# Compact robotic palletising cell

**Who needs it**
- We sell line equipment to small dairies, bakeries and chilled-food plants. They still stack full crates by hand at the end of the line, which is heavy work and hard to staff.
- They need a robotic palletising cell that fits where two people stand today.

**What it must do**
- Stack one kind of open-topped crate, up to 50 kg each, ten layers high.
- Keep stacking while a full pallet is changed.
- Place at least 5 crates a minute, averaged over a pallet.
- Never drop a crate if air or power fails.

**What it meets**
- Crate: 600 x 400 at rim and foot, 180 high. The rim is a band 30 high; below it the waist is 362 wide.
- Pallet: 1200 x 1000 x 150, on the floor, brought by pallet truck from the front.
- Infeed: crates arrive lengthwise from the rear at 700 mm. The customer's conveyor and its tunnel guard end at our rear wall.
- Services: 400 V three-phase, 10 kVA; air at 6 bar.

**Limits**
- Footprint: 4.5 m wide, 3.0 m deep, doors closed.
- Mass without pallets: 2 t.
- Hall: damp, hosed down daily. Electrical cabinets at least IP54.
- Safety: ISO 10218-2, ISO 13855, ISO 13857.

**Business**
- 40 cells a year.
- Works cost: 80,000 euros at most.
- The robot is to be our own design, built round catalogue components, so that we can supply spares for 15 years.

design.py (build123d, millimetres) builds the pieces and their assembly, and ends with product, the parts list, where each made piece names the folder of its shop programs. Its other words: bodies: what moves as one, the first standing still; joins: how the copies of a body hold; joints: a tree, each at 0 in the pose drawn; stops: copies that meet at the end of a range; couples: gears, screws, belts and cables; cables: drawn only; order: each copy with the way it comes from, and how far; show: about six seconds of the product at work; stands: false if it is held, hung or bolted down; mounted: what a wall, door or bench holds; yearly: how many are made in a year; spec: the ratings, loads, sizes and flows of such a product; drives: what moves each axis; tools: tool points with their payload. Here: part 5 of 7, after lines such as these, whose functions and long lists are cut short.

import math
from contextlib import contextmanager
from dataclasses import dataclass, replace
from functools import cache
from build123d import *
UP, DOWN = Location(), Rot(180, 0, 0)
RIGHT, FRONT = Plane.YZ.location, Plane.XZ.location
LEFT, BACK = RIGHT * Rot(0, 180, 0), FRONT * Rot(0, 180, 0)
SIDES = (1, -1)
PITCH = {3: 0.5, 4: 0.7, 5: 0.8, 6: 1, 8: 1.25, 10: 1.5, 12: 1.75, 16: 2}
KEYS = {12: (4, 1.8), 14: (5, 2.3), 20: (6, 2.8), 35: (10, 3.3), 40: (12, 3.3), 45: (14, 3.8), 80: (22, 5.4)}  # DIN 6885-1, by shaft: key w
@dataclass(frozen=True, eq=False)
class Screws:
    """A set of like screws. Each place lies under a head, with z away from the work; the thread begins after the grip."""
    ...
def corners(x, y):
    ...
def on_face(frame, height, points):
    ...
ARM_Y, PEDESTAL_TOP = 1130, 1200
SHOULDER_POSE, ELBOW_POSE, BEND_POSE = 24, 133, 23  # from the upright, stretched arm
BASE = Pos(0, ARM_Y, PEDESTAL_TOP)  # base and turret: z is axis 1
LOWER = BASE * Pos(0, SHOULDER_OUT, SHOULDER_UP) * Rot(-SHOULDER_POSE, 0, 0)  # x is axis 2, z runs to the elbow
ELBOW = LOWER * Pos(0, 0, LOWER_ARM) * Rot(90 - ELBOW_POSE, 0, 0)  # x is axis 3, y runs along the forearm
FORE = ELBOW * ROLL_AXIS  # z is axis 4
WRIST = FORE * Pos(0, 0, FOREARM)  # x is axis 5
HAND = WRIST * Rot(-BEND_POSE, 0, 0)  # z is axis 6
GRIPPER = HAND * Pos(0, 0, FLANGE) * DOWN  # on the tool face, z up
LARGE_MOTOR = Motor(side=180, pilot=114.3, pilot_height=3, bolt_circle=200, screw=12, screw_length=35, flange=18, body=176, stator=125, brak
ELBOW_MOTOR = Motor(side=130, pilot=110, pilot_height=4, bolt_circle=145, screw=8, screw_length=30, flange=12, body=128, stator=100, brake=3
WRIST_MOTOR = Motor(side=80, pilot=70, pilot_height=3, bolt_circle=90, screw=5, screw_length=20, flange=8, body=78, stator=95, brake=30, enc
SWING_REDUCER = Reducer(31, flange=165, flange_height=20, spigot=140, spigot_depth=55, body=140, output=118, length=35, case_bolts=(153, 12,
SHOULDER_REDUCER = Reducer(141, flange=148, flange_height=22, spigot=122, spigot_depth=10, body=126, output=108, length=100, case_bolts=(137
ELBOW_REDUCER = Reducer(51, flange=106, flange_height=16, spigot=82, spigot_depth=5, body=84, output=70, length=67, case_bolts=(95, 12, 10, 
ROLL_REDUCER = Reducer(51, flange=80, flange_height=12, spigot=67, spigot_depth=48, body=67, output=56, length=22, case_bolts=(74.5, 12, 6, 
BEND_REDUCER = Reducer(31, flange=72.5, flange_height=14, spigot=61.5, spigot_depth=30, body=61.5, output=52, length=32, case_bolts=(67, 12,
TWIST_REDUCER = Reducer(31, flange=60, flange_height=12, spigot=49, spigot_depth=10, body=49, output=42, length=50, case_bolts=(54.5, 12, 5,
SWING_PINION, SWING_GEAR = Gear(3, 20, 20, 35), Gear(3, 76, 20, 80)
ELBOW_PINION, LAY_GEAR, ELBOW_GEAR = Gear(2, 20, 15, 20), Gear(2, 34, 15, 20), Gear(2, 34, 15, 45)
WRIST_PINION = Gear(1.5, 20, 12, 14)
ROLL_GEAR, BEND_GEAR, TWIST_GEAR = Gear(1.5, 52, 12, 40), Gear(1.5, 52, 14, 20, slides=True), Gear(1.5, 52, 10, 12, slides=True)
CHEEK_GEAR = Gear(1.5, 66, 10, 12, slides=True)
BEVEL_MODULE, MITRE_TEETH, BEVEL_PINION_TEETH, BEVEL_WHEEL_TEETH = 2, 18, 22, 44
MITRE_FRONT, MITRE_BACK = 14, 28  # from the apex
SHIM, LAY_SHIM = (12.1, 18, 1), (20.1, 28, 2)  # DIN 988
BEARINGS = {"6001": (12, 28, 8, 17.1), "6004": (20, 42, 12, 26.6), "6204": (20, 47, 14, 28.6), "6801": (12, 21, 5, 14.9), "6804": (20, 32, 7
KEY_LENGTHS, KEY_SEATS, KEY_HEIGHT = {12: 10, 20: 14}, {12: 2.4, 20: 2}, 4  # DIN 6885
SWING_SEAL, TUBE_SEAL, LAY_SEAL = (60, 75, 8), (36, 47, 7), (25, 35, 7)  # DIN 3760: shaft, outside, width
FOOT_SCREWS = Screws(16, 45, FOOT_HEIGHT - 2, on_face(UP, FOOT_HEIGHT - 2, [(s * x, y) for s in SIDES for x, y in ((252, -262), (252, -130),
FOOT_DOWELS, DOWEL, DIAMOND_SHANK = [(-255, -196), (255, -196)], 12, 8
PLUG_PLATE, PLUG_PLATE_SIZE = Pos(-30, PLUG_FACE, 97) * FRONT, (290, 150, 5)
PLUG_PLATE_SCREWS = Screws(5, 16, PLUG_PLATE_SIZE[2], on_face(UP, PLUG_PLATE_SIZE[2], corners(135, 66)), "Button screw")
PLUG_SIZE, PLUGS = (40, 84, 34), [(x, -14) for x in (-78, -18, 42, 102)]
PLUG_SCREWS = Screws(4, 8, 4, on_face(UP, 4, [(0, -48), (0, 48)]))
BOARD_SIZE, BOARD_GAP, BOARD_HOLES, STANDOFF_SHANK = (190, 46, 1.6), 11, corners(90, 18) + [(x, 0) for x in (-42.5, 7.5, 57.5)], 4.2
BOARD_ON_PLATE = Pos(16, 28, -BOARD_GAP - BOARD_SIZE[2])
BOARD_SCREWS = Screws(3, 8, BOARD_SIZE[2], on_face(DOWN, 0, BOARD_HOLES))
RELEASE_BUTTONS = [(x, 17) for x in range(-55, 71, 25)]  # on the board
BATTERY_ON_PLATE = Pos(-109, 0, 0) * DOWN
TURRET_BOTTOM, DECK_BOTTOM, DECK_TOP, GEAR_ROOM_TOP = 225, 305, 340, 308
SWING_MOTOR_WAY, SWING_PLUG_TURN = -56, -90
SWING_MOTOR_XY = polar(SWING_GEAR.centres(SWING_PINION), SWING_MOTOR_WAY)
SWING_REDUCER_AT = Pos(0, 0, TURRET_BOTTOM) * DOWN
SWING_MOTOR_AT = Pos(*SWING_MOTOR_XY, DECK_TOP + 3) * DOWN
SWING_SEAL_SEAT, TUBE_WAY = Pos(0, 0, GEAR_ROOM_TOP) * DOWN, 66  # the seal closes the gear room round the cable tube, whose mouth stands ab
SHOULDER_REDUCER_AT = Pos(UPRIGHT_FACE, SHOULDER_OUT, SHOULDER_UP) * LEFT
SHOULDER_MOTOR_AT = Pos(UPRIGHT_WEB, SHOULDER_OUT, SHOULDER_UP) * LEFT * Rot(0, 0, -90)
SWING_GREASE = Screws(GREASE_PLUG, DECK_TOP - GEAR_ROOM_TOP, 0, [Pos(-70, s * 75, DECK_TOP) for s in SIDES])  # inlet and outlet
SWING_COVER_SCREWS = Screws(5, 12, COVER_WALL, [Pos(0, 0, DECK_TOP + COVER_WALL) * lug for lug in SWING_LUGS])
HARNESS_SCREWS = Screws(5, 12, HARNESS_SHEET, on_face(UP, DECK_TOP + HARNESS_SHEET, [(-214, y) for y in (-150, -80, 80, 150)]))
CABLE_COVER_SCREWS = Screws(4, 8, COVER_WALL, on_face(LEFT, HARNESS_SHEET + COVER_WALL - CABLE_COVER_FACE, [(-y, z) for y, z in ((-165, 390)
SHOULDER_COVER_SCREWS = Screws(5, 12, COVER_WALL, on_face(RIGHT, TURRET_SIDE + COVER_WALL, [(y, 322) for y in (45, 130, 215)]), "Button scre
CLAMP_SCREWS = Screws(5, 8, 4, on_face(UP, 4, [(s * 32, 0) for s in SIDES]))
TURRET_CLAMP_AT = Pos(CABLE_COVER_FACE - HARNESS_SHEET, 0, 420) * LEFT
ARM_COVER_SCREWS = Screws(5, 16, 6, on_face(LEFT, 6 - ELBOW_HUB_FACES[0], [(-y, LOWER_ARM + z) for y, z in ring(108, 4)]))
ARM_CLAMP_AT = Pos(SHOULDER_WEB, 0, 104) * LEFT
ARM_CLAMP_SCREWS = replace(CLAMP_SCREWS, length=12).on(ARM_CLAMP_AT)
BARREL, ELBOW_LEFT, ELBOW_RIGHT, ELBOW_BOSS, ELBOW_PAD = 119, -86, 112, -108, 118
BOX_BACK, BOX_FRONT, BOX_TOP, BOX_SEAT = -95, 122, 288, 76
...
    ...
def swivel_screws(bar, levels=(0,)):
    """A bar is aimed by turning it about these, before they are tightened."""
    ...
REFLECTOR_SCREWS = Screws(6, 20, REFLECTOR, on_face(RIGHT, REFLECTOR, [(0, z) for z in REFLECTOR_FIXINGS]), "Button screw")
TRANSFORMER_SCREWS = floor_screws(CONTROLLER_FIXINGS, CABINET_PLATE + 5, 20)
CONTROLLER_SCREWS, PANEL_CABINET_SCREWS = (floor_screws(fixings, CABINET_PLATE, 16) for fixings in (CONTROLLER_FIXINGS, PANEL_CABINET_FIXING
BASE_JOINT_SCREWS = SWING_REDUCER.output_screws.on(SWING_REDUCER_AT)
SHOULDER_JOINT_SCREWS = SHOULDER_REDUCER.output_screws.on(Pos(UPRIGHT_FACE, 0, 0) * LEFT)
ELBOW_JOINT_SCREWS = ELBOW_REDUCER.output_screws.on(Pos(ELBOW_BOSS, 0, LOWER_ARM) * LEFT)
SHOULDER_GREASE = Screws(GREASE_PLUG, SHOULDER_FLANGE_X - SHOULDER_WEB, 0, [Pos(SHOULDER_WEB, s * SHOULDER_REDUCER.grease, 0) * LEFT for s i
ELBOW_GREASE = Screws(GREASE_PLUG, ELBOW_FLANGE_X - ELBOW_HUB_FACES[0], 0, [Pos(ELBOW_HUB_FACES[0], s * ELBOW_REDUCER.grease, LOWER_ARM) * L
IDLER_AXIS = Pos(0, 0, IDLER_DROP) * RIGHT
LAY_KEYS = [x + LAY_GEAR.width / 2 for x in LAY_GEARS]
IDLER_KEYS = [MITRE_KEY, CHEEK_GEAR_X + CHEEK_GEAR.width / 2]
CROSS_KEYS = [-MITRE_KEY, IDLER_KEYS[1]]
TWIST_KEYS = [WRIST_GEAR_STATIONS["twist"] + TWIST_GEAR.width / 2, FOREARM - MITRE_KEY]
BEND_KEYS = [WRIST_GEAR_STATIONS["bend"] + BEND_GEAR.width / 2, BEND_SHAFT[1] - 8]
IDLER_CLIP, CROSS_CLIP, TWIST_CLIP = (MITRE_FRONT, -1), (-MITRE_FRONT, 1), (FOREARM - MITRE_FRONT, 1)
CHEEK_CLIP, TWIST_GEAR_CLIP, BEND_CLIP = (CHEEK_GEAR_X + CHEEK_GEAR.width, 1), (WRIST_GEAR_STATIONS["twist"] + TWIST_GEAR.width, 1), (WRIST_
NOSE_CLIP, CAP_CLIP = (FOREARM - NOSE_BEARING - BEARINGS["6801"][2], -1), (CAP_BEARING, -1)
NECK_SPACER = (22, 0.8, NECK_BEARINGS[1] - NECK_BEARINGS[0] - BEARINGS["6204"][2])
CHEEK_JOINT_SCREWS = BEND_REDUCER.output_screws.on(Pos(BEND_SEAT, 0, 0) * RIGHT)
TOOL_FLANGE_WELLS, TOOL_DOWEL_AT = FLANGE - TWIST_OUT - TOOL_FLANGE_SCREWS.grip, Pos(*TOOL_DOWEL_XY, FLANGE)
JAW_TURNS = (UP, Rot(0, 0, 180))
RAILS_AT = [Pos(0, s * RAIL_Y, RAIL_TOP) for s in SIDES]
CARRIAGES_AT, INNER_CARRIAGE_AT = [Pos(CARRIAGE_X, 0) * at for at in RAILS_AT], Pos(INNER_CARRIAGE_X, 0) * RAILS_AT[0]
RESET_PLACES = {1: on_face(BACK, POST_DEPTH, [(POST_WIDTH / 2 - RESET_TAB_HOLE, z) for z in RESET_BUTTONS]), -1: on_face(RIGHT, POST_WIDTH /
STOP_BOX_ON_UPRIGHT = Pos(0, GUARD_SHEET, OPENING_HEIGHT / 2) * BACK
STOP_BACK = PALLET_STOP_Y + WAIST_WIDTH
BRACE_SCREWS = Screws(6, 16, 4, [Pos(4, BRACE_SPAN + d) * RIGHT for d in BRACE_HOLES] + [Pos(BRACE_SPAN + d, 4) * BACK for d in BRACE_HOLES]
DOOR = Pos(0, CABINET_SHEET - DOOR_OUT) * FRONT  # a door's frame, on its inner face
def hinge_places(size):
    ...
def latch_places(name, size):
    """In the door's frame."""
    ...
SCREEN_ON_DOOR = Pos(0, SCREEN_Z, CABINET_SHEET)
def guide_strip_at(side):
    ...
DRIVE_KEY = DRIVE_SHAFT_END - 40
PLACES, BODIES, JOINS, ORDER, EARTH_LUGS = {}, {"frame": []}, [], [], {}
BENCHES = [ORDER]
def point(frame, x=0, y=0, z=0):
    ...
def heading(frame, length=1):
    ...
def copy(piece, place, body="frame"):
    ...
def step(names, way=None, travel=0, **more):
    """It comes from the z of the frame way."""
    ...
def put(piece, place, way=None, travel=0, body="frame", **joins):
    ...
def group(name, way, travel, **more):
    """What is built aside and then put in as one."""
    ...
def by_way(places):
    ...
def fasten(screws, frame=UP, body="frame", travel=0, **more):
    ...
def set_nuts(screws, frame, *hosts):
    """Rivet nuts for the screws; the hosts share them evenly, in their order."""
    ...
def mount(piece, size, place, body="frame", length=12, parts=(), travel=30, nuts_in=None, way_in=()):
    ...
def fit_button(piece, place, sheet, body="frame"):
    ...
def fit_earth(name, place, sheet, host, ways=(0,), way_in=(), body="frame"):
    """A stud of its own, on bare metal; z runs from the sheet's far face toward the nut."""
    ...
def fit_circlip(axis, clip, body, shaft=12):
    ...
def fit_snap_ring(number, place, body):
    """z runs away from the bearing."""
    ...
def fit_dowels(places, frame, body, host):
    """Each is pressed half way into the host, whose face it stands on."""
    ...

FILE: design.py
def fasten_on_washers(screws, frame, body):
    places = screws.under_washers.on(frame).places
    step([copy(f"Washer M{screws.size}", place, body) for place in places], places[0], 10)
    fasten(screws, frame, body)


def plug_grease_hole(filler, frame, body):
    fasten(Screws(filler.size, filler.size, 0, filler.places, "Set screw"), frame, body)


def fit_bearing(number, place, way, travel, shaft, housing):
    """shaft and housing: the body, and the copy that the ring is pressed on or into, or None for a ring that floats."""
    rings = [copy(f"Bearing {number} {which} ring", place, body) for which, (body, _) in (("inner", shaft), ("outer", housing))]
    step(rings, way, travel)
    JOINS.extend([name, seat_name, "press"] for name, (_, seat_name) in zip(rings, (shaft, housing)) if seat_name)


def fit_key(shaft, frame, z, body, seat_name, way=None, travel=60):
    place = frame * key_place(shaft, z)
    put(f"Key {KEYS[shaft][0]}x{KEY_HEIGHT}", place, place, 6, body, press=seat_name)
    if way:
        take_path((place, 6), (way, travel))


def take_path(*moves):
    """The last step's way, from its place outward."""
    BENCHES[-1][-1] = {"put": BENCHES[-1][-1]["put"], "path": [heading(way, length) for way, length in moves]}


def reducer_unit(name, unit, at, case_body, output_body, input_piece, input_at, input_body, pose=0):
    first, second, seal = unit.stations
    parts = [copy(f"{name} reducer case", at, case_body), copy(f"{name} reducer output", at * turn(pose), output_body), *(copy(f"{name} main bearing", at * Pos(0, 0, z), case_body) for z in (first, second)),
             copy(f"{name} lip seal", at * Pos(0, 0, seal), case_body), copy(input_piece, input_at, input_body)]
    return parts


def motor_unit(name, motor, at, turn, body, rotor_body):
    """turn: the rotor's place, which its gear's teeth decide."""
    return [*(copy(f"{name} motor {which}", at, body) for which in ("stator", "brake", "encoder")), copy(f"{name} motor rotor", turn, rotor_body)]


def turn(degrees):
    return Rot(0, 0, degrees)


def outward(side):
    return RIGHT if side > 0 else LEFT


def weld_spine():
    rails = {1: put("Spine rail", Pos(SPINE_HALF - SPINE_WIDTH / 2, 0, SPINE_TOP - SPINE_HEIGHT / 2) * BACK)}
    # The rear members lie with their holes down, and drain by them.
    members = [put("Cross member", Pos(0, y, CROSS_TOP - SPINE_WIDTH / 2) * RIGHT * turn(180 * (y > ARM_Y)), UP, 130, weld=rails[1]) for y in CROSS_MEMBERS]
    rails[-1] = put("Spine rail", Pos(SPINE_WIDTH / 2 - SPINE_HALF, 0, SPINE_TOP - SPINE_HEIGHT / 2) * BACK, UP, 130, weld=members)
    decks = [put("Spine deck", Pos(0, y, SPINE_DECK_TOP), UP, 30, weld=list(rails.values())) for y in SPINE_DECKS]
    for s in SIDES:
        put("Spine tray", Pos(s * SPINE_TRAY_X, SPINE_TRAY_FRONT + TRAYS["Spine tray"][1] / 2, SPINE_DECK_TOP), UP, 30, weld=decks)
        width, length, _ = TRAYS["Short wire tray"]
        put("Short wire tray", Pos(s * (SPINE_INSIDE - width / 2), SPINE_TRAY_FRONT - length / 2, SPINE_DECK_TOP), UP, 30, weld=[rails[s], decks[0]])
        x = s * (SPINE_HALF - SPINE_WIDTH / 2)
        for place in (Pos(x, SPINE_FRONT), Pos(x, 2290) * turn(90 * s)):
            put("Spine foot", place, outward(s), 200, weld=rails[s])
        for y in TRESTLES:
            put("Anchor plate", Pos(x, y) * turn(90 * s), outward(s), 200, weld=rails[s])
        put("Spine cap", Pos(x, SPINE_FRONT - 4, SPINE_TOP - SPINE_HEIGHT / 2) * FRONT, FRONT, 130, weld=rails[s])
        for y in PANEL_FIXINGS:
            put("Guard lug", Pos(s * SPINE_HALF, LOW_GUARD[0] + y) * outward(s), outward(s), 20, weld=rails[s])
        stays = [put("Guide stay", Pos(0, y) * turn(90 - 90 * s) * FRONT, outward(s), 20, weld=rails[s]) for y in GUIDE_STAYS]
        put("Pallet guide", Pos(0, 0, SPINE_HEIGHT / 2) * Rot(0, 90 - 90 * s, 0), outward(s), 120, weld=[rails[s], *stays])

    with group("conveyor frame", UP, 900):
        bed = put("Conveyor bed", Pos(0, 0, BELT_TOP - BELT) * Rot(-90, 0, 0))
        cheeks = {s: put("Conveyor side", Pos(CONVEYOR_OUTSIDE if s > 0 else -CONVEYOR_INSIDE, 0) * RIGHT, outward(s), 20, weld=bed) for s in SIDES}
        stop = put("Crate stop", Pos(0, CRATE_STOP_Y) * turn(180), UP, 60, weld=list(cheeks.values()))
        for s in SIDES:
            put("Side guide", Pos((2 * CONVEYOR_OUTSIDE + CONVEYOR_SHEET) * (s > 0), 0), outward(s), 60, weld=[cheeks[s], stop])
            put("Jack lug", drum_unit(s, 1) * JACK_AXIS * Pos(0, 0, JACK_LUG), outward(s), 20, weld=cheeks[s])
            for y, member in zip(CROSS_MEMBERS[2:], members[2:]):
                put("Conveyor leg", Pos(s * (CONVEYOR_OUTSIDE + CONVEYOR_LEG[0] / 2), y), outward(s), 20, weld=[cheeks[s], member])

    middles = (TRESTLES[0] + TRESTLE_FLANGE / 2, TRESTLES[1] - TRESTLE_FLANGE / 2)
    shoes = [[put("Trestle shoe", Pos(s * (SPINE_HALF - TRESTLE_SHOE[0] / 2), y, SPINE_TOP), UP, 20, weld=rails[s]) for s in SIDES] for y in middles]
    with group("pedestal", UP, 1100):
        plate = put("Mounting plate", BASE)
        trestles = [put("Trestle", Pos(0, y, TRESTLE_FOOT) * way, DOWN, 30, weld=[plate, *pair]) for y, way, pair in zip(TRESTLES, (BACK, FRONT), shoes)]
        for s in SIDES:
            place = Pos(s * TRESTLE_HALF[1], sum(TRESTLES) / 2, PEDESTAL_TOP - PLATE_THICKNESS) * Rot(0, -s * TRESTLE_LEAN, 0) * outward(s)
            put("Skirt", place, outward(s), 60, weld=[plate, *trestles])

    fronts, seconds = [], []
    for s in SIDES:
        x, waist_x = s * (SPINE_HALF - SPINE_WIDTH / 2), s * (SPINE_HALF + 4 - WAIST_WIDTH / 2)
        fronts.append(put("Front upright", Pos(x, SPINE_FRONT + SPINE_WIDTH / 2) * turn(90 - 90 * s), outward(s), 100, weld=rails[s]))
        seconds.append(put("Second upright", Pos(x, SECOND_UPRIGHT + SPINE_WIDTH / 2), outward(s), 100, weld=rails[s]))
        put("Column tie", Pos(s * (SPINE_HALF + CABINET_SHEET - WAIST_WIDTH / 2), 0, SECOND_TOP - TIE_HEIGHT / 2) * BACK, outward(s), 80, weld=[fronts[-1], seconds[-1]])
        end = put("End post", Pos(s * (SPINE_HALF - END_POST / 2), REAR_RAIL_FACE - END_POST / 2), outward(s), 100, weld=rails[s])
        put("Waist rail", Pos(waist_x, 0, sum(WAIST) / 2) * BACK, outward(s), 100, weld=[seconds[-1], end])
        for place in swivel_screws(CURTAIN, CURTAIN_CLAMPS).on(front_curtain(s)).places:
            put("Curtain bracket", place * Pos(0, 0, -BRACKET_SHEET) * turn(-90 * s), outward(s), 20, weld=seconds[-1])
    for y, uprights in zip(BEARERS, (fronts, seconds)):
        put("Bearer", Pos(0, y, BEARER_TOP - BEARER[1] / 2) * RIGHT, RIGHT, 800, weld=uprights)
    for s, front, second in zip(SIDES, fronts, seconds):
        with group(f"{'right' if s > 0 else 'left'} side plate", outward(s), 40):
            plate = put("Side plate", Pos(s * (SPINE_HALF + 1), 0) * RIGHT, weld=[front, second])
            fit_earth(("frame", s), Pos(s * (SPINE_HALF + 2), *FRAME_STUD) * outward(-s), CABINET_SHEET, plate)
        put("Wire tray", Pos(s * (SPINE_HALF + 2), 125, 700) * outward(s), outward(s), 20, weld=plate)
    with group("header", FRONT, 100):
        header = put("Header", UP, weld=fronts)
        put("Beacon shelf", BEACON_AT, UP, 20, weld=header)


def front_curtain(side):
    return Pos(side * CURTAIN_X, SENDER_Y, CURTAIN_Z)


def rear_curtain(side):
    return Pos(side * CURTAIN_X, RECEIVER_Y, CURTAIN_Z) * turn(180)


def fit_curtain(piece, at, travel):
    kind, bar, levels = ("Entrance", ENTRANCE_CURTAIN, ENTRANCE_CLAMPS) if piece == "Entrance curtain" else ("Curtain", CURTAIN, CURTAIN_CLAMPS)
    step([copy(piece, at), copy(f"{kind} window", at), *(copy(f"{kind} clamp", at * Pos(0, 0, z)) for z in levels)], at * BACK, travel)
    fasten(swivel_screws(bar, levels), at)


def drum_unit(side, k):
    return Pos(side * CONVEYOR_OUTSIDE, DRUMS[k], DRUM_Z) * outward(side) * turn(180 * ((k == 1) == (side > 0)))


def fit_conveyor():
    for k, (name, body, way) in enumerate((("Drive shaft", "drive drum", FRONT), ("Tail shaft", "tail drum", BACK))):
        axis = Pos(0, DRUMS[k], DRUM_Z) * (LEFT * turn(180), RIGHT)[k]
        for s in SIDES:
            put("Nut plate", drum_unit(s, k), outward(-s), 20)
        with group(body, way, 130):
            shaft = put(name, axis, body=body)
            discs = [put("Drum disc", Pos(s * (BELT_WIDTH / 2 - 10), 0) * axis, outward(s), 120, body, weld=shaft) for s in SIDES]
            put("Drum tube", axis, LEFT, 520, body, weld=discs)
            if k == 0:
                fit_key(DRUM_SHAFT, axis, DRIVE_KEY, body, shaft)
        if k == 0:  # it is lowered behind the pedestal
            take_path((FRONT, 74), (UP, 320), (BACK, 150), (UP, 400))
        for s in SIDES:
            place = drum_unit(s, k)
            if (k, s) == (0, -1):
                step([copy("Gearmotor case", place), copy("Gearmotor output", place, body)], LEFT, 100)
                put("End washer", axis * Pos(0, 0, DRIVE_SHAFT_END + 1), LEFT, 10, body)
                fasten(END_SCREW, axis, body)
            else:
                step([copy("Bearing housing", place), copy("Bearing insert", place, body)], outward(s), UNIT_WIDTH + 2)
                fasten(GRUB_SCREWS, place, body)
            fasten(DRUM_SCREWS, place)
    step([copy("Belt", UP)], in_place="threaded")
    for s in SIDES:
        fasten(JACK_SCREW, drum_unit(s, 1))
        put("Guide strip", guide_strip_at(s), UP, 50)
        fasten(GUIDE_SCREWS, guide_strip_at(s))
    mount("Photocell", SENSOR_SIZE, PHOTOCELL_AT, nuts_in="Side guide-2")
    mount("Air service unit", AIR_UNIT, AIR_UNIT_AT, travel=200, nuts_in="Spine deck-1")


def weld_cabinet(name, kind, size, at, way, travel):
    """The transformer stands in a cabinet like the controller's, which has no chassis and one gland; the holes that it doesn't use are plugged."""
    with group(f"{name} cabinet", way, travel):
        floor = put(f"{kind} floor", at)
        for x in CABINET_FEET if name == "transformer" else ():
            put("Cabinet foot", at * Pos(x, 0), DOWN, 20, weld=floor)
        walls = put(f"{kind} shell", at, UP, 20, weld=floor)
        side = put("Controller side", at, UP, 20, weld=[floor, walls]) if kind == "Controller" else walls
        for place in HINGE_SCREWS.on(*hinge_places(size)).on(at).places:
            put("Clinch nut", place * Pos(0, 0, -HINGE_SCREWS.grip - CABINET_SHEET) * DOWN, LEFT, 10, press=side)
        if name != "transformer":
            put(f"{kind} chassis", chassis_frame(size, at), UP, size[2], weld=walls)
        roof = put(f"{kind} roof", at * Pos(0, 0, size[2] - CABINET_PLATE), UP, 20, weld=walls)
        for z, plate in ((CABINET_PLATE, floor), (size[2] - CABINET_LIP, roof)):
            put(f"{kind} sill", at * Pos(0, 0, z) * FRONT, FRONT, 20, weld=plate)
        fit_earth(name, at * Pos(*FLOOR_STUD), CABINET_PLATE, floor, (180, 0, -60, -120)[:{"panel": 2, "controller": 3, "transformer": 4}[name]], [(LEFT, 100), (UP, 30), (FRONT, 250)])
        for x in GLAND_HOLES:
            place = at * Pos(x, size[1], GLAND_Z) * BACK
            if name == "transformer" and x != GLAND_HOLES[-1]:
                put("Blind grommet", place, BACK, 15, press=walls)
            else:
                put("Gland", place, BACK, 15)
                put("Gland nut", place * Pos(0, 0, -CABINET_SHEET) * DOWN)
                take_path((FRONT, 60), (UP, 30))
        riser = Pos(*RISER_HOLE[:2], at.position.Z)
        if name == "transformer":
            put("Floor plug", riser * Pos(0, 0, CABINET_PLATE), UP, 15, press=floor)
            for place in ISOLATOR_SCREWS.on(at * ISOLATOR_AT).places:
                put("Wall plug", place, LEFT, 15, press=walls)
        if name == "controller":
            put("Riser grommet", riser * Pos(0, 0, CABINET_PLATE), UP, 15, press=floor)
        if kind == "Panel":
            put("Lead grommet", at * Pos(*BEACON_LEAD[:2], size[2] - CABINET_PLATE) * DOWN, DOWN, 15, press=roof)
        else:
            if name == "transformer":
                put("Riser grommet", riser * Pos(0, 0, size[2] - CABINET_PLATE) * DOWN, DOWN, 15, press=roof)
            set_nuts(CONTROLLER_SCREWS, at * Pos(0, 0, size[2]), roof)
            put("Fan", at * FAN_AT, RIGHT, 40)
            fasten(FAN_SCREWS, at * FAN_AT)
            step([copy("Nut M4", place) for place in on_face(at * FAN_AT, FAN_SIZE[1], corners(FAN_FIXING, FAN_FIXING))], RIGHT, 12)
            for place in HOODS_AT:
                mount("Filter hood", HOOD, at * place, parts=[("Filter mat", UP)], nuts_in=walls)
        if name == "controller":
            put("Isolator", at * ISOLATOR_AT, RIGHT, 40)
            fasten(ISOLATOR_SCREWS, at * ISOLATOR_AT)


def chassis_frame(size, at):
    return at * Pos(0, size[1] - CABINET_SHEET - CHASSIS_DEPTH, size[2] / 2) * FRONT


CABINETS = {"transformer": (CONTROLLER, TRANSFORMER_AT), "controller": (CONTROLLER, CONTROLLER_AT), "panel": (PANEL_CABINET, PANEL_CABINET_AT)}


@contextmanager
def hung_door(name):
    """It is fitted out on a bench, hooked behind the left lip, and screwed on by its hinges."""
    (size, at), body = CABINETS[name], f"{name} door"
    face, hinges = at * DOOR, [at * place for place in hinge_places(size)]
    with group(body, FRONT, 0):
        sheet = put(f"{name.title()} door", face, body=body)
        for place in hinges:
            step([copy("Hinge leaf", place), knuckle := copy("Hinge knuckle", place, body)], RIGHT, 30)
            JOINS.append([knuckle, sheet, "weld"])
        fit_earth((name, "door"), face * Pos(*DOOR_STUD, CABINET_SHEET) * DOWN, CABINET_SHEET, sheet, body=body)
        put("Panel gasket" if name == "panel" else "Controller gasket", face, BACK, 30, body, glue=sheet)
        for k, place in enumerate(latch_places(name, size), 1):
            step([copy("Latch body", face * place, body), copy("Latch cam", face * place, f"{name} latch {k}")], BACK, 30)
            put("Latch bezel", face * place, FRONT, 10, body)
        yield face, body
    take_path((RIGHT, 12), (FRONT, 180))
    fasten(HINGE_SCREWS.on(*hinges))


def fit_cabinets():
    set_nuts(TRANSFORMER_SCREWS, TRANSFORMER_AT, *["Cross member-1", "Cross member-2"] * 2)
    weld_cabinet("transformer", "Controller", CONTROLLER, TRANSFORMER_AT, FRONT, 700)
    put("Transformer", TRANSFORMER_AT)
    take_path((UP, 60), (FRONT, 650))
    fasten(TRANSFORMER_SCREWS, TRANSFORMER_AT)
    weld_cabinet("controller", "Controller", CONTROLLER, CONTROLLER_AT, FRONT, 700)
    fasten(CONTROLLER_SCREWS, CONTROLLER_AT, travel=45)
    set_nuts(PANEL_CABINET_SCREWS, PANEL_CABINET_AT, *["Bearer-1", "Bearer-2"] * 2)
    weld_cabinet("panel", "Panel", PANEL_CABINET, PANEL_CABINET_AT, BACK, 400)
    fasten(PANEL_CABINET_SCREWS, PANEL_CABINET_AT)
    put("Riser sleeve", Pos(*RISER_HOLE[:2], BEARER_TOP + CABINET_PLATE), UP, RISER_SLEEVE + 10, press=["Panel floor-1", "Controller roof-2"])
    mount("Braking resistor", BRAKING_RESISTOR, PANEL_CABINET_AT * BRAKING_RESISTOR_ON_PANEL, nuts_in="Panel shell-1")
    for kind, size, at, gear in (("Controller", CONTROLLER, CONTROLLER_AT, CONTROLLER_GEAR), ("Panel", PANEL_CABINET, PANEL_CABINET_AT, PANEL_GEAR)):
        for name, (unit, spots) in gear.items():
            for place in on_face(chassis_frame(size, at), 0, spots):
                behind_isolator = name == "Servo drive" and place.position.X < ISOLATOR_XZ[0] + ISOLATOR[2]
                mount(name, unit, place, nuts_in=f"{kind} chassis-1", way_in=[(RIGHT, 60)] * behind_isolator)
    with hung_door("transformer"):
        pass
    with hung_door("controller") as (face, body):
        for spot, piece in {ISOLATOR_XZ: "Isolator handle", **CONTROLLER_CONTROLS}.items():
            fit_button(piece, face * Pos(*spot, CABINET_SHEET), CABINET_SHEET, body)
    with hung_door("panel") as (face, body):
        step([copy("Touchscreen", face * SCREEN_ON_DOOR, body), copy("Screen glass", face * SCREEN_ON_DOOR, body)], FRONT, 40)
        fasten(SCREEN_SCREWS, face * SCREEN_ON_DOOR, body)
        for piece, spot in DOOR_BUTTONS.items():
            fit_button(piece, face * Pos(*spot, CABINET_SHEET), CABINET_SHEET, body)
    tiers = [copy(f"{colour} beacon tier", BEACON_AT * Pos(0, 0, BEACON_BODY + k * BEACON_TIER)) for k, colour in enumerate(("Blue", "Green", "Yellow", "Red"))]
    step([copy("Beacon foot", BEACON_AT), *tiers, copy("Beacon cap", BEACON_AT * Pos(0, 0, BEACON_BODY + 4 * BEACON_TIER))], UP, 30)
    fasten(BEACON_SCREWS, BEACON_AT)
    for k, s in enumerate(SIDES, 1):
        mount("Bay sensor", SENSOR_SIZE, Pos(s * (SPINE_HALF - SPINE_WIDTH / 2), SPINE_FRONT - 4, SPINE_TOP - SPINE_HEIGHT / 2) * FRONT, nuts_in=f"Spine cap-{k}")
        place = Pos(s * (SPINE_HALF + CABINET_SHEET), ENTRANCE_Y) * turn(90 - 90 * s)
        set_nuts(REFLECTOR_SCREWS, place, f"Side plate-{k}", f"Column tie-{k}")
        put("Curtain reflector", place, outward(s), 20)
        fasten(REFLECTOR_SCREWS, place)
        fit_curtain("Curtain sender", front_curtain(s), 90)

def build_wrist():
    housing = put("Wrist housing", WRIST, body="forearm")
    keyed, rearward = turn(90), WRIST * DOWN
    with group("bevel pinion", LEFT, 130):
        pinion = put("Bevel pinion", WRIST * keyed * DOWN, body="bend shaft")
        fit_bearing("6801", FORE * Pos(0, 0, NOSE_CLIP[0]), WRIST, 20, ("twist shaft", "Twist shaft-1"), ("bend shaft", pinion))
        fit_snap_ring("6801", WRIST * Pos(0, 0, -NOSE_BEARING), "bend shaft")
    take_path((WRIST, 24), (LEFT, 130))
    with group("twist shaft", rearward, 190):
        shaft = put("Twist shaft", FORE * keyed, body="twist shaft")
        fit_circlip(FORE, NOSE_CLIP, "twist shaft")
    with group("bend tube", rearward, 800):
        tube = put("Bend shaft", FORE * keyed, body="bend shaft", press=pinion)
        collar = WRIST * Pos(0, 0, NECK_BEARINGS[0] - SHAFT_COLLAR[1])
        put("Shaft collar", collar, WRIST, 160, "bend shaft")
        fasten(COLLAR_SCREW, collar, "bend shaft")
        fit_bearing("6204", WRIST * Pos(0, 0, NECK_BEARINGS[0]), WRIST, 140, ("bend shaft", tube), ("forearm", housing))
        put("Neck spacer", WRIST * Pos(0, 0, NECK_BEARINGS[1] - NECK_SPACER[2]), WRIST, 130, "bend shaft")
        fit_bearing("6804", WRIST * Pos(0, 0, NECK_BEARINGS[1]), WRIST, 30, ("bend shaft", tube), ("forearm", housing))
        fit_key(20, FORE * keyed, BEND_KEYS[1], "bend shaft", tube)
    put("Mitre spacer", WRIST * Pos(0, 0, -NOSE_BEARING), body="twist shaft")
    take_path((WRIST, 26), (LEFT, 130))
    fit_key(12, FORE * keyed, TWIST_KEYS[1], "twist shaft", shaft, LEFT, 130)
    put("Mitre gear", WRIST * keyed * DOWN, body="twist shaft")
    take_path((WRIST, 20), (LEFT, 130))
    fit_circlip(FORE, TWIST_CLIP, "twist shaft")
    cross_axis = WRIST * RIGHT * keyed
    with group("cross shaft", LEFT, 210):
        cross = put("Cross shaft", cross_axis, body="cross shaft")
        fit_bearing("6001", WRIST * RIGHT * Pos(0, 0, CAP_BEARING), LEFT, 15, ("cross shaft", cross), ("forearm", "Wrist cap-1"))
        fit_circlip(cross_axis, CAP_CLIP, "cross shaft")
        put("Wrist cap", WRIST * RIGHT, LEFT, 20, "forearm")
        fit_snap_ring("6001", WRIST * RIGHT * Pos(0, 0, -MITRE_BACK), "forearm")
        fit_key(12, cross_axis, CROSS_KEYS[0], "cross shaft", cross, RIGHT, 20)
        put("Mitre gear", cross_axis * DOWN, RIGHT, 160, "cross shaft")
        fit_circlip(cross_axis, CROSS_CLIP, "cross shaft")
    fasten(WRIST_CAP_SCREWS, WRIST, "forearm")
    plug_grease_hole(WRIST_GREASE, WRIST, "forearm")
    with group("bend reducer", RIGHT, 115):
        at = WRIST * BEND_REDUCER_AT
        step(reducer_unit("Bend", BEND_REDUCER, at, "forearm", "hand", "Bend input", at, "bend input", -BEND_POSE))
        put("Bevel wheel", WRIST * RIGHT, LEFT, 20, "bend input", press="Bend input-1")
    fasten(BEND_REDUCER.case_screws, WRIST * BEND_REDUCER_AT, "forearm")

    cross_phase = 90 + BEND_POSE
    idler_phase = CHEEK_GEAR.phase(CHEEK_GEAR, cross_phase, 90)
    idler_axis, input_turn = HAND * IDLER_AXIS * turn(idler_phase), turn(180 / MITRE_TEETH + 90 - idler_phase)
    with group("hand", RIGHT, 200):
        housing = put("Twist housing", HAND, body="hand")
        put("Mitre gear", idler_axis, body="idler")
        take_path((LEFT, 5), (HAND, 60))
        with group("idler", RIGHT, 85):
            idler = put("Idler shaft", idler_axis, body="idler")
            for x, way in zip(IDLER_BEARINGS, (LEFT, RIGHT)):
                fit_bearing("6001", HAND * IDLER_AXIS * Pos(0, 0, x), way, 50, ("idler", idler), ("hand", housing))
            fit_key(12, idler_axis, IDLER_KEYS[0], "idler", idler)
        fit_circlip(idler_axis, IDLER_CLIP, "idler")
        with group("twist reducer", HAND, 40):
            step(reducer_unit("Twist", TWIST_REDUCER, HAND * TWIST_REDUCER_AT, "hand", "flange", "Twist input", HAND * Pos(0, 0, TWIST_SEAT) * input_turn, "twist input"))
            put("Mitre gear", HAND * Pos(0, 0, IDLER_DROP) * input_turn, HAND * DOWN, 20, "twist input")
            fit_circlip(HAND, (IDLER_DROP + MITRE_FRONT, -1), "twist input")
        fasten(TWIST_REDUCER.case_screws, HAND * TWIST_REDUCER_AT, "hand")
        fit_dowels(CHEEK_DOWEL, HAND, "hand", housing)
        cheek = put("Cheek", HAND * RIGHT, RIGHT, 60, "hand")
        plug_grease_hole(CHEEK_GREASE, HAND, "hand")
        fasten(CHEEK_SCREWS, HAND, "hand")
    fasten(CHEEK_JOINT_SCREWS, HAND, "hand")
    fit_bearing("6001", HAND * RIGHT * Pos(0, 0, CHEEK_FLOOR - BEARINGS["6001"][2]), RIGHT, 40, ("cross shaft", cross), ("hand", cheek))  # against the anvil
    fasten(ANVIL_PLUG, WRIST, "forearm")
    put("Shim", cross_axis * Pos(0, 0, CHEEK_FLOOR), RIGHT, 20, "cross shaft")
    put("Idler spacer", idler_axis, RIGHT, 45, "idler")
    for axis, key, body, shaft in ((cross_axis, CROSS_KEYS[1], "cross shaft", cross), (idler_axis, IDLER_KEYS[1], "idler", idler)):
        fit_key(12, axis, key, body, shaft)
        put("Cheek gear", axis * Pos(0, 0, CHEEK_GEAR_X), RIGHT, 20, body)
        fit_circlip(axis, CHEEK_CLIP, body)
    put("Cheek cover", HAND * RIGHT * Pos(0, 0, CHEEK_FACE), RIGHT, 20, "hand")
    fasten(CHEEK_COVER_SCREWS, HAND, "hand")
    put("Tool flange", HAND, HAND, 20, "flange")
    fasten(TOOL_FLANGE_SCREWS, HAND, "flange")
    fit_dowels(TOOL_DOWEL_AT, HAND, "flange", "Tool flange-1")


def build_upper_arm():
    rearward, keyed = FORE * DOWN, turn(90)
    put("Roll housing", FORE, body="elbow")
    plug_grease_hole(ROLL_GREASE, FORE, "elbow")
    step(reducer_unit("Roll", ROLL_REDUCER, FORE * ROLL_REDUCER_AT, "elbow", "forearm", "Roll input", FORE * ROLL_REDUCER_AT * keyed, "roll input"), FORE, 80)
    fasten(ROLL_REDUCER.case_screws, FORE * ROLL_REDUCER_AT, "elbow")
    put("Roll gear", FORE * keyed * Pos(0, 0, WRIST_GEAR_STATIONS["roll"]), rearward, 60, "roll input", press="Roll input-1")
    put("Roll flange", FORE, FORE, 30, "forearm")
    fasten(ROLL_REDUCER.output_screws, FORE * ROLL_REDUCER_AT, "forearm")
    put("Forearm", FORE, FORE, 30, "forearm")
    fasten(FOREARM_SCREWS, FORE, "forearm")
    with group("wrist", FORE, 720):
        build_wrist()
    for place in NECK_SCREWS.places:
        put(f"Screw M{NECK_SCREWS.size}x{NECK_SCREWS.length}", WRIST * place, body="forearm")
        take_path((rearward, NECK_SCREWS.length + 2), (WRIST * Plane((0, 0, 0), z_dir=(place.position.X, place.position.Y, 0)).location, 150))
    fit_bearing("6804", FORE * Pos(0, 0, WRIST_GEAR_STATIONS["roll"] + 2), rearward, 60, ("bend shaft", "Bend shaft-1"), ("roll input", None))
    put("Bend spacer", FORE, rearward, 60, "bend shaft")
    for name, size, key, clip in (("bend", 20, BEND_KEYS[0], BEND_CLIP), ("twist", 12, TWIST_KEYS[0], TWIST_GEAR_CLIP)):
        fit_key(size, FORE * keyed, key, f"{name} shaft", f"{name.title()} shaft-1", rearward)
        put(f"{name.title()} gear", FORE * keyed * Pos(0, 0, WRIST_GEAR_STATIONS[name]), rearward, 50, f"{name} shaft")
        fit_circlip(FORE, clip, f"{name} shaft", size)
    put("Shim", FORE * Pos(0, 0, MOTOR_PLATE_FRONT), rearward, 20, "twist shaft")
    fit_bearing("6801", FORE * Pos(0, 0, TWIST_SHAFT[0]), rearward, 20, ("twist shaft", "Twist shaft-1"), ("elbow", None))  # drawn on by the shaft's thread
    fit_dowels(NOSE_DOWELS, FORE, "elbow", "Roll housing-1")
    put("Motor plate", FORE, rearward, 30, "elbow")
    fasten(NOSE_SCREWS, FORE, "elbow")
    for name, at in WRIST_MOTORS_AT.items():
        rotor_at = FORE * at * turn(WRIST_PINION.phase(ROLL_GEAR, 90, WRIST_MOTOR_WAYS[name]))
        with group(f"{name} motor", rearward, 80):
            parts = motor_unit("Wrist", WRIST_MOTOR, FORE * at * turn(WRIST_PLUG_TURNS[name]), rotor_at, "elbow", f"{name} rotor")
            step(parts)
            put("Wrist pinion", rotor_at * Pos(0, 0, WRIST_GEAR_STATIONS[name] - BOX_FRONT), FORE, 50, f"{name} rotor", press=parts[-1])
        fasten(WRIST_MOTOR.screws, FORE * at, "elbow")


WRIST_PLUG_TURNS = {"twist": -90, "bend": 0, "roll": -90}


def build_elbow():
    housing = put("Elbow housing", ELBOW, body="elbow")
    lay_phase = ELBOW_PINION.phase(ELBOW_GEAR, 0, -90)
    lay_axis = ELBOW * LAY_AXIS * turn(lay_phase)
    for shoulder in LAY_SHOULDERS:
        put("Lay seal", ELBOW * shoulder * Pos(0, 0, -LAY_SEAL_DEPTH), ELBOW * shoulder, 65, "elbow", press=housing)
    put("Tube seal", ELBOW * TUBE_SEAL_SEAT * Pos(0, 0, -TUBE_SEAL[2] - 1), LEFT, 40, "elbow", press=housing)
    put("Hose grommet", ELBOW * Pos(ELBOW_RIGHT, *TOOL_HOSE[:2]) * RIGHT, RIGHT, 10, "elbow", press=housing)
    with group("lay shaft", LEFT, 240):
        shaft = put("Lay shaft", lay_axis, body="lay shaft")
        fit_bearing("6004", lay_axis * Pos(0, 0, LAY_BEARINGS[0]), LEFT, 40, ("lay shaft", shaft), ("elbow", housing))
        put("Lay shim", lay_axis * Pos(0, 0, LAY_BEARINGS[0] - LAY_SHIM[2]), LEFT, 25, "lay shaft")
        fit_key(20, lay_axis, LAY_KEYS[0], "lay shaft", shaft)
        put("Elbow pinion", lay_axis * Pos(0, 0, LAY_GEARS[0]), LEFT, 20, "lay shaft", press=shaft)
    fit_bearing("6004", lay_axis * Pos(0, 0, LAY_BEARINGS[1]), RIGHT, 55, ("lay shaft", shaft), ("elbow", housing))
    put("Lay shim", lay_axis * Pos(0, 0, LAY_GEARS[1] - LAY_SHIM[2]), RIGHT, 45, "lay shaft")
    fit_key(20, lay_axis, LAY_KEYS[1], "lay shaft", shaft, RIGHT, 45)
    put("Lay gear", lay_axis * Pos(0, 0, LAY_GEARS[1]), RIGHT, 45, "lay shaft", press=shaft)  # against a mandrel on the shaft's far end
    put("Gear lid", ELBOW * LID_AT, RIGHT, 20, "elbow")
    fasten(LID_SCREWS, ELBOW * LID_AT, "elbow")
    plug_grease_hole(LAY_GREASE, ELBOW * LID_AT, "elbow")
    with group("elbow reducer", LEFT, 60):
        step(reducer_unit("Elbow", ELBOW_REDUCER, ELBOW * ELBOW_REDUCER_AT, "elbow", "lower arm", "Elbow input", ELBOW * ELBOW_REDUCER_AT * turn(180), "elbow input", 90 - ELBOW_POSE))
        put("Elbow gear", ELBOW * RIGHT * Pos(0, 0, LAY_GEARS[0]), RIGHT, 50, "elbow input", press="Elbow input-1")
    fasten(ELBOW_REDUCER.case_screws, ELBOW * ELBOW_REDUCER_AT, "elbow")
    rotor_axis = ELBOW * RIGHT * turn(ELBOW_PINION.phase(LAY_GEAR, lay_phase, 90))
    with group("elbow motor", RIGHT, 60):
        parts = motor_unit("Elbow", ELBOW_MOTOR, ELBOW * ELBOW_MOTOR_AT, rotor_axis * Pos(0, 0, ELBOW_PAD) * DOWN, "elbow", "elbow rotor")
        step(parts)
        put("Elbow pinion", rotor_axis * Pos(0, 0, LAY_GEARS[1]), LEFT, 20, "elbow rotor", press=parts[-1])
    fasten(ELBOW_MOTOR_SCREWS, ELBOW, "elbow")
    fit_dowels(PLATE_DOWELS, FORE, "elbow", housing)
    with group("upper arm", FORE, 170):
        build_upper_arm()
    fasten(MOTOR_PLATE_SCREWS, FORE, "elbow")
    mount("Harness junction", JUNCTION_SIZE, ELBOW * JUNCTION_AT, "elbow")


def build_gripper():
    plate = put("Gripper plate", GRIPPER, body="flange")
    for at in RAILS_AT:
        put("Gripper beam", GRIPPER * at, DOWN, 20, "flange", weld=plate)
    put("Collar", GRIPPER * Pos(0, 0, GRIPPER_TOP), UP, 20, "flange", weld=plate)
    with group("adapter", UP, 100):
        fit_dowels(ADAPTER_DOWELS, GRIPPER, "flange", put("Adapter", GRIPPER, body="flange"))
    fasten(ADAPTER_SCREWS, GRIPPER, "flange")
    jaws = list(zip(("right jaw", "left jaw"), JAW_TURNS))
    covered = RAIL_SCREWS.places[::3]  # the carriages are pushed off these
    for at, (long_body, long_half) in zip(RAILS_AT, jaws):
        spots = [*((body, half, CARRIAGE_X, 48) for body, half in jaws), (long_body, long_half, INNER_CARRIAGE_X, 30)]
        carriages = {copy("Carriage", GRIPPER * at * half * Pos(x, 0), body): heading(half * LEFT, shift) for body, half, x, shift in spots}
        step([copy("Guide rail", GRIPPER * at, "flange"), *carriages], DOWN, 50)
        fasten(replace(RAIL_SCREWS, places=[place for k, place in enumerate(RAIL_SCREWS.places) if k % 3]), GRIPPER * at, "flange")
        fasten(replace(RAIL_SCREWS, places=covered), GRIPPER * at, "flange", aside=carriages)
    for body, half in jaws:
        put("Cylinder block", GRIPPER * half, DOWN, 50, "flange")
        step([copy("Cylinder barrel", GRIPPER * half, "flange"), copy("Cylinder rod", GRIPPER * half, body)], DOWN, 50)
        fasten(CYLINDER_SCREWS, GRIPPER * half, "flange")
        for bar, at in zip(JAW_BAR_ENDS, RAILS_AT):
            put(bar, GRIPPER * half * at, DOWN, 30, body)
        fasten(INNER_CARRIAGE_SCREWS.on(INNER_CARRIAGE_AT), GRIPPER * half, body)
        with group(body, half * RIGHT, 150):
            jaw = put("Jaw", GRIPPER * half, body=body)
            put("Jaw lip", GRIPPER * half, half * LEFT, 60, body, weld=jaw)
            put("Jaw pad", GRIPPER * half, half * LEFT, 60, body, glue=jaw)
        fasten(CARRIAGE_SCREWS.on(*CARRIAGES_AT), GRIPPER * half, body)
        fasten(ROD_SCREW, GRIPPER * half, body)
    mount("Valve block", VALVE_SIZE, GRIPPER * VALVE_AT, "flange")
    mount("Photocell", SENSOR_SIZE, GRIPPER * CRATE_SENSOR_AT, "flange")


def build_arm():
    for piece, (x, y) in zip(("Dowel 12x40", "Diamond pin"), FOOT_DOWELS):
        put(piece, BASE * Pos(x, y, -20), UP, 30, press="Mounting plate-1")
    gear_z = GEAR_ROOM_TOP - 5 - SWING_GEAR.width
    with group("base and turret", UP, 60):
        turret = put("Turret", BASE, body="turret")
        put("Swing seal", BASE * SWING_SEAL_SEAT * Pos(0, 0, -SWING_SEAL[2] - 1), DOWN, 100, "turret", press=turret)
        plug_grease_hole(SWING_GREASE, BASE, "turret")
        with group("swing reducer", DOWN, 140):
            at = BASE * SWING_REDUCER_AT
            step(reducer_unit("Swing", SWING_REDUCER, at, "turret", "frame", "Swing input", at, "swing input"))
            put("Swing gear", BASE * Pos(0, 0, gear_z), UP, 60, "swing input", press="Swing input-1")
        fasten(SWING_REDUCER.case_screws, BASE * SWING_REDUCER_AT, "turret")
        put("Base", BASE, DOWN, 50)
        fasten(BASE_JOINT_SCREWS, BASE)
        with group("plug plate", FRONT, 40):
            at = BASE * PLUG_PLATE
            plate = put("Plug plate", at)
            for x, y in BOARD_HOLES:
                put("Standoff", at * BOARD_ON_PLATE * Pos(x, y, BOARD_SIZE[2] + BOARD_GAP + PLUG_PLATE_SIZE[2]) * DOWN, FRONT, 20, press=plate)
            put("Release board", at * BOARD_ON_PLATE, BACK, 20)
            fasten(BOARD_SCREWS, at * BOARD_ON_PLATE)
            for x, y in RELEASE_BUTTONS:
                put("Release plunger", at * BOARD_ON_PLATE * Pos(x, y, BOARD_SIZE[2] + BOARD_GAP + PLUG_PLATE_SIZE[2]), FRONT, 20, press=plate)
            mount("Encoder battery", BATTERY_SIZE, at * BATTERY_ON_PLATE, length=8)
            for place in on_face(at, PLUG_PLATE_SIZE[2], PLUGS):
                put("Plug", place, FRONT, 20)
                fasten(PLUG_SCREWS, place)
        fasten(PLUG_PLATE_SCREWS, BASE * PLUG_PLATE)
    fasten(FOOT_SCREWS, BASE)
    pinion_at = BASE * Pos(*SWING_MOTOR_XY, gear_z) * turn(SWING_PINION.phase(SWING_GEAR, 0, SWING_MOTOR_WAY))
    with group("swing motor", UP, 80):
        parts = motor_unit("Main", LARGE_MOTOR, BASE * SWING_MOTOR_AT * turn(SWING_PLUG_TURN), pinion_at * Pos(0, 0, LARGE_MOTOR.shaft_length) * DOWN, "turret", "swing rotor")
        step(parts)
        put("Swing pinion", pinion_at, DOWN, 30, "swing rotor", press=parts[-1])
    fasten(LARGE_MOTOR.screws, BASE * SWING_MOTOR_AT, "turret")
    at = BASE * SHOULDER_REDUCER_AT
    step(reducer_unit("Shoulder", SHOULDER_REDUCER, at, "turret", "lower arm", "Shoulder input", at * turn(-90), "shoulder rotor", SHOULDER_POSE), LEFT, 40)
    fasten(SHOULDER_REDUCER.case_screws, at, "turret")
    step(motor_unit("Main", LARGE_MOTOR, BASE * SHOULDER_MOTOR_AT, BASE * SHOULDER_MOTOR_AT, "turret", "shoulder rotor"), RIGHT, 130)
    fasten(LARGE_MOTOR.screws, BASE * SHOULDER_MOTOR_AT, "turret")
    put("Lower arm", LOWER, LEFT, 120, "lower arm")
    fasten_on_washers(SHOULDER_JOINT_SCREWS, LOWER, "lower arm")
    plug_grease_hole(SHOULDER_GREASE, LOWER, "lower arm")
    put("Harness clamp", LOWER * ARM_CLAMP_AT, LEFT, 50, "lower arm")
    fasten(ARM_CLAMP_SCREWS, LOWER, "lower arm")
    with group("elbow", RIGHT, 110):
        build_elbow()
    fasten_on_washers(ELBOW_JOINT_SCREWS, LOWER, "lower arm")
    plug_grease_hole(ELBOW_GREASE, LOWER, "lower arm")
    with group("harness plate", LEFT, 240):
        plate = put("Harness plate", BASE, body="turret")
        put("Harness duct", BASE, RIGHT, 20, "turret", weld=plate)
    fasten(HARNESS_SCREWS, BASE, "turret")
    put("Harness clamp", BASE * TURRET_CLAMP_AT, LEFT, 50, "turret")
    fasten(CLAMP_SCREWS, BASE * TURRET_CLAMP_AT, "turret")
    for piece, frame, way, travel, body, screws in (("Swing cover", BASE, UP, 260, "turret", SWING_COVER_SCREWS), ("Shoulder cover", BASE, RIGHT, 160, "turret", SHOULDER_COVER_SCREWS), ("Cable cover", BASE, LEFT, 80, "turret", CABLE_COVER_SCREWS),
                                                    ("Arm cover", LOWER, LEFT, 30, "lower arm", ARM_COVER_SCREWS), ("Elbow cover", ELBOW, RIGHT, 180, "elbow", ELBOW_COVER_SCREWS), ("Box cover", ELBOW, FORE * DOWN, 50, "elbow", BOX_COVER_SCREWS)):
        put(piece, frame, way, travel, body)
        fasten(screws, frame, body)
    for z in BRACKET_PADS:
        put("Bracket post", FORE * Pos(BRACKET_PAD_FACE, 0, z) * RIGHT, RIGHT, 20, "forearm")
    put("Hose bracket", FORE, RIGHT, 40, "forearm")
    fasten(BRACKET_SCREWS, FORE, "forearm")
    put("Hose holder", FORE * HOLDER_AT, FORE * BACK, 60, "forearm")
    fasten(HOLDER_SCREW, FORE * HOLDER_AT, "forearm")
    with group("gripper", DOWN, 30):
        build_gripper()
    fasten(TOOL_SCREWS, HAND, "flange", 190)


def side_wall(side, y):
    """On the wall's outer face, with y toward the inside."""
    return Pos(side * HALF_WIDTH, y) * turn(90 * side)


def rear_wall(x):
    return Pos(x, REAR) * turn(180)

def weld_panel(at, way, travel, hosts, hatch=False, lying=False):
    """hosts: what it is screwed to, beginning on its +x side."""
    kind, height = ("Hatch", HATCH_HEIGHT) if hatch else ("Panel", PANEL_HEIGHT)
    top, across = (PANEL_HEIGHT - PANEL_TUBE) / 2, (PANEL_WIDTH - PANEL_TUBE) / 2
    fixings = [z for z in PANEL_FIXINGS if z > 0 or not hatch]
    seats = [Pos(s * across, 0, z) * (BACK if lying else outward(-s)) * Pos(0, 0, PANEL_WALL - PANEL_TUBE / 2) for s in SIDES for z in fixings]
    screws = Screws(6, 16, PANEL_WALL, seats, "Flange screw") if lying else Screws(6, 20, PANEL_WALL + PANEL_GAP, seats, "Flange screw")
    set_nuts(screws, at, *hosts)
    with group(f"panel {len(PLACES.get('Panel rail', [])) // 3 + 1}{kind[0].lower()}", way, travel):
        stiles = [put(f"{kind} stile", at * Pos(across, 0) * turn(-90 * lying))]
        rails = [put("Panel rail", at * Pos(0, 0, z) * RIGHT, at * FRONT, 30, weld=stiles[0]) for z in ((0, top) if hatch else (-top, 0, top))]
        stiles.append(put(f"{kind} stile", at * Pos(-across, 0) * turn(-90 if lying else 180), at * FRONT, 30, weld=rails))
        face = FRONT if hatch else BACK  # the hatch has its mesh outside, which keeps fingers 120 from a crate that is lifted off the infeed (ISO 13857)
        put(f"{kind} mesh", at * Pos(0, 0, (PANEL_HEIGHT - height) / 2) * face * Pos(0, 0, PANEL_TUBE / 2), at * face, 10, weld=stiles)
    if not lying:
        step([copy("Packer", at * place * Pos(0, 0, -screws.grip)) for place in seats], at * BACK, 60)
    if hatch:  # it is screwed on from inside the cell
        for places in by_way(seats):
            fasten(replace(screws, places=places), at)
            take_path((at * places[0], 100), (at * BACK, 50), (UP, HATCH_HEIGHT))
    else:
        fasten(screws, at, travel=100)


def fit_cleat(x, y, side, toward, along, across):
    """In the corner at x, y between a rail that runs along the cell and one that runs across it; its legs run toward side in x and toward in y."""
    at = Pos(x, y, CLEAT_Z) * turn({(1, 1): 0, (-1, 1): 90, (-1, -1): 180, (1, -1): 270}[side, toward])
    set_nuts(CLEAT_SCREWS, at, *(along, across)[::side * toward])
    put("Cleat", at, BACK if toward > 0 else FRONT, 30)
    fasten(CLEAT_SCREWS, at, travel=80)


def entrance_curtain(side):
    return side_wall(side, ENTRANCE_Y) * Pos(0, GUARD_SHEET + SWIVEL_BRACKET[0] + SWIVEL + ENTRANCE_CURTAIN[0] / 2, ENTRANCE_Z)


def erect_guards():
    rear_uprights, rear_rails = {}, {}
    with group("rear frame", BACK, 150):
        top = put("Rear top rail", Pos(0, REAR - RAIL_DEPTH / 2, FISH_HEIGHTS[1]) * RIGHT)
        for s in SIDES:
            rear_uprights[s] = [put("Upright", rear_wall(s * (BAY / 2 + k * BAY)) * Pos(0, 0, PANEL_BOTTOM), BACK, 80, weld=top) for k in range(2)]
            rear_rails[s] = put("Rear bottom rail", Pos(0, REAR - RAIL_DEPTH / 2, FISH_HEIGHTS[0]) * outward(s), BACK, 80, weld=rear_uprights[s])
            for place in swivel_screws(CURTAIN, CURTAIN_CLAMPS).on(rear_curtain(s)).places:
                put("Receiver bracket", place * Pos(0, 0, -BRACKET_SHEET), FRONT, 80, weld=rear_uprights[s][0])
    for k, s in enumerate(SIDES, 1):
        fit_cleat(s * SPINE_HALF, REAR_RAIL_FACE, s, -1, f"Spine rail-{k}", rear_rails[s])
        fit_curtain("Curtain receiver", rear_curtain(s), 60)
    target, screw = Pos(0, REAR_RAIL_FACE, BRACE_Z) * FRONT, Screws(6, 16, 4, [Pos(0, 0, 4)], "Button screw")
    set_nuts(screw, target, top)
    put("Target disc", target, FRONT, 20)
    fasten(screw, target, travel=40)
    for number, s in enumerate(SIDES, 1):
        rail_x, corner = s * (HALF_WIDTH - RAIL_DEPTH / 2), Pos(s * (HALF_WIDTH - CORNER_POST / 2), REAR - CORNER_POST / 2)
        stations = [side_wall(s, POST_WIDTH + k * BAY - UPRIGHT_WIDTH / 2) * Pos(0, 0, PANEL_BOTTOM) for k in (1, 2)]
        with group(f"{'right' if s > 0 else 'left'} frame", outward(s), 200):
            post = put("Front post" if s > 0 else "Reset post", side_wall(s, POST_WIDTH / 2))
            put("Post foot", side_wall(s, POST_WIDTH / 2) * Pos(0, 25), DOWN, 20, weld=post)
            for place in swivel_screws(ENTRANCE_CURTAIN, ENTRANCE_CLAMPS).on(entrance_curtain(s)).places:
                put("Curtain bracket", place * Pos(0, 0, -BRACKET_SHEET), outward(-s), 90, weld=post)
            rails = [put(piece, Pos(rail_x, 0, z) * BACK, outward(s), 80, weld=post) for piece, z in zip(("Side bottom rail", "Side top rail"), FISH_HEIGHTS)]
            uprights = [put("Upright", place, outward(s), 80, weld=rails) for place in stations]
            rear_post = put("Corner post", corner * turn(45 - 45 * s), BACK, 30, weld=rails)
            put("Corner foot", corner * turn(45 - 45 * s), DOWN, 20, weld=rear_post)
        tray, *clips = (Pos(s * SIDE_RAIL_FACE, y, FISH_HEIGHTS[0]) * outward(-s) for y in (POST_WIDTH + 20 + TRAYS["Narrow wire tray"][1] / 2, *TRAY_CLIPS))
        set_nuts(TRAY_SCREW.on(*clips), UP, rails[0])
        put("Narrow wire tray", tray * turn(90), outward(-s), 20)
        step([copy("Tray clip", place) for place in clips], outward(-s), 50)
        fasten(TRAY_SCREW.on(*clips), travel=60)
        for z, rail in zip(FISH_HEIGHTS, (rear_rails[s], top)):
            place = Pos(s * REAR_END, REAR, z) * BACK
            set_nuts(FISH_SCREWS, place, *(rail, rear_post)[::s])
            put("Fish plate", place, BACK, 20)
            fasten(FISH_SCREWS, place)
        place = Pos(s * SIDE_RAIL_FACE, REAR_RAIL_FACE, BRACE_Z) * turn(225 - 45 * s)
        set_nuts(BRACE_SCREWS, place, *(rails[1], top)[::s])
        put("Brace", place, UP, 100)
        fasten(BRACE_SCREWS, place)
        stop = put("Pallet stop", Pos(0, STOP_BACK - WAIST_WIDTH / 2, FISH_HEIGHTS[0]) * outward(s), UP, 120)
        fit_cleat(s * SPINE_HALF, STOP_BACK, s, 1, f"Spine rail-{number}", stop)
        fit_cleat(s * SIDE_RAIL_FACE, STOP_BACK, -s, 1, rails[0], stop)
        mount("Pallet sensor", SENSOR_SIZE, Pos(s * PALLET_SENSOR_X, STOP_BACK, FISH_HEIGHTS[0]) * BACK * turn(90), nuts_in=stop)
        for place in device_screws(STOP_BOX).on(stations[0] * STOP_BOX_ON_UPRIGHT).places:
            put("Clinch nut", place * Pos(0, 0, -EAR - GUARD_SHEET) * DOWN, outward(s), 10, press=uprights[0])
        mount("Stop box", STOP_BOX, stations[0] * STOP_BOX_ON_UPRIGHT, length=8, parts=[("Stop mushroom", Pos(0, 0, STOP_BOX[2]))], travel=90)
        lugs = [f"Guard lug-{3 * number - k}" for k in (2, 1, 0)]
        low_guard = Plane((s * (SPINE_HALF + 4 + PANEL_TUBE / 2), *LOW_GUARD), x_dir=(0, 0, s), z_dir=(0, 1, 0)).location
        weld_panel(low_guard, outward(s), 40, [f"Waist rail-{number}"] * 3 + lugs if s > 0 else lugs + [f"Waist rail-{number}"] * 3, lying=True)
        side_posts, rear_posts = [post, *uprights, rear_post], [*rear_uprights[s], rear_post]
        walls = [(side_wall(s, POST_WIDTH + OPENING_WIDTH / 2 + k * BAY), side_posts[k:k + 2][::-s]) for k in range(3)]
        for wall, hosts in walls + [(rear_wall(s * (k + 1) * BAY), rear_posts[k:k + 2][::s]) for k in range(2)]:
            weld_panel(wall * Pos(0, PANEL_INSET, PANEL_MIDDLE), wall * FRONT, 80, hosts)
    # The line's own conveyor and its tunnel guard close the opening under this panel.
    weld_panel(rear_wall(0) * Pos(0, PANEL_INSET, PANEL_MIDDLE), BACK, 80, [rear_uprights[-1][0], rear_uprights[1][0]], hatch=True)
    for s in SIDES:
        for piece, place in zip(("Blue button", "Black button"), RESET_PLACES[s]):
            place = side_wall(s, POST_WIDTH / 2) * place
            fit_button(piece, place * turn(30), GUARD_SHEET)
            take_path((place * DOWN, 34), *[(BACK, 80)] * (s > 0), (outward(-s), 120))
        fit_curtain("Entrance curtain", entrance_curtain(s), 100)
        take_path((UP, 18), (BACK, 50), (outward(-s), 120))


weld_spine()
fit_conveyor()
fit_cabinets()
build_arm()
erect_guards()
put("Pallet", Pos(*PALLET_CORNER), FRONT, 1800)
put("Pallet", Pos(-PALLET_CORNER[0] - PALLET[0], PALLET_CORNER[1]), FRONT, 1800)

# ================================================================ the product


def made(material, finish, *names):
    return {name: {"folder": name.lower().replace(" ", "_"), "material": material, "finish": finish} for name in names}


def bought(name, finish, grams=None, material="steel", screws=None, **more):
    entry = {"bought": name, "finish": finish, "material": material, **({"grams": grams} if grams else {}), **more}
    if screws:
        entry["threads"] = [{"male": False, "d": screws.size, "pitch": PITCH[screws.size], "from": point(at, z=-screws.grip), "to": point(at, z=-thread_end(screws))} for at in screws.places]
    return entry


def motor_parts(name, label, grams):
    finishes = ("black paint", "steel", "dark grey paint", "red plastic")
    return {f"{name} motor {which}": bought(f"{label}, with 24 V brake and safety-rated absolute encoder", finish, mass) for which, finish, mass in zip(("stator", "rotor", "brake", "encoder"), finishes, grams)}


def reducer_parts(name, label, unit, grams, inputs):
    label = f"{label} cycloidal reducer {unit.ratio}:1"
    case, output, bearing, seal, hub = grams
    return {f"{name} reducer case": bought(label, ARM_WHITE, case), f"{name} reducer output": bought(label, "steel", output, screws=unit.output_screws),
            f"{name} main bearing": bought(label, "chrome", bearing), f"{name} lip seal": bought(label, "black rubber", seal), **{piece: bought(label, "steel", hub) for piece in inputs}}


def axial_thread(male, size, pitch, top, bottom):
    return [{"male": male, "d": size, "pitch": pitch, "from": [0, 0, top], "to": [0, 0, bottom]}]


def button_thread(male, top, bottom):
    return axial_thread(male, 22, 1, top, bottom)


ARM_WHITE, CABINET_WHITE, BRUSHED, STAINLESS = "#e6e8e8 paint", "#e4e6ec paint", "stainless steel", "stainless steel 304"
BEACON, GUIDE, CYLINDER = "LED signal tower 70 mm, four tiers, 24 V 4 W", "20 mm profile rail guide with three carriages", f"compact pneumatic cylinder {CYLINDER_BORE} x {JAW_STROKE} with reed switches"
GEARMOTOR, STOP_BUTTON, TOUCHSCREEN = "helical-worm gear motor 400 V 180 W, 100 rpm, with 20 mm hollow shaft and flange bracket", "emergency stop station, two channels", "7 inch touchscreen 24 V 10 W"
INNER_CURTAIN, OUTER_CURTAIN = "safety light curtain 1200 mm, sender and receiver with swivel clamps, 24 V 5 W", "safety light curtain transceiver 1800 mm with swivel clamps, 24 V 5 W"
DOOR_HINGE, DOOR_LATCH, FILTER = "cabinet hinge with a stop at 100 degrees", "quarter-turn cabinet latch", "hose-proof filter hood for a 120 mm fan, IP55, with gasket and G3 mat"
SCREW_KINDS = (("Screw", "ISO4762", "zinc steel"), ("Button screw", "ISO7380", BRUSHED), ("Set screw", "ISO4026", "zinc steel"))

PIECES = {
    **made("ductile iron", ARM_WHITE, "Base", "Turret", "Wrist housing", "Twist housing"),
    **made("aluminium A356", ARM_WHITE, "Lower arm", "Elbow housing", "Forearm"),  # heat-treated to T6
    **made("aluminium 6061-T6", ARM_WHITE, "Motor plate", "Roll housing", "Wrist cap", "Cheek", "Cheek cover"),
    **made("steel C45", ARM_WHITE, "Roll flange", "Tool flange"),
    **made("mild steel S235", ARM_WHITE, "Plug plate", "Harness plate", "Harness duct"),
    **made("aluminium A356", ARM_WHITE, "Swing cover", "Shoulder cover", "Cable cover", "Elbow cover", "Arm cover", "Box cover"),
    **made("case-hardening steel 16MnCr5", "steel", "Swing pinion", "Swing gear", "Elbow pinion", "Lay gear", "Elbow gear", "Wrist pinion", "Roll gear", "Bend gear", "Twist gear", "Cheek gear"),
    **made("alloy steel 42CrMo4", "steel", "Lay shaft", "Idler shaft"),
    **made("hardened shaft steel", "steel", "Cross shaft", "Twist shaft", "Bend shaft"),
    **made("steel C45", "steel", "Mitre spacer", "Idler spacer", "Bend spacer"),
    **made("acetal (POM)", "white plastic", "Guide strip"),
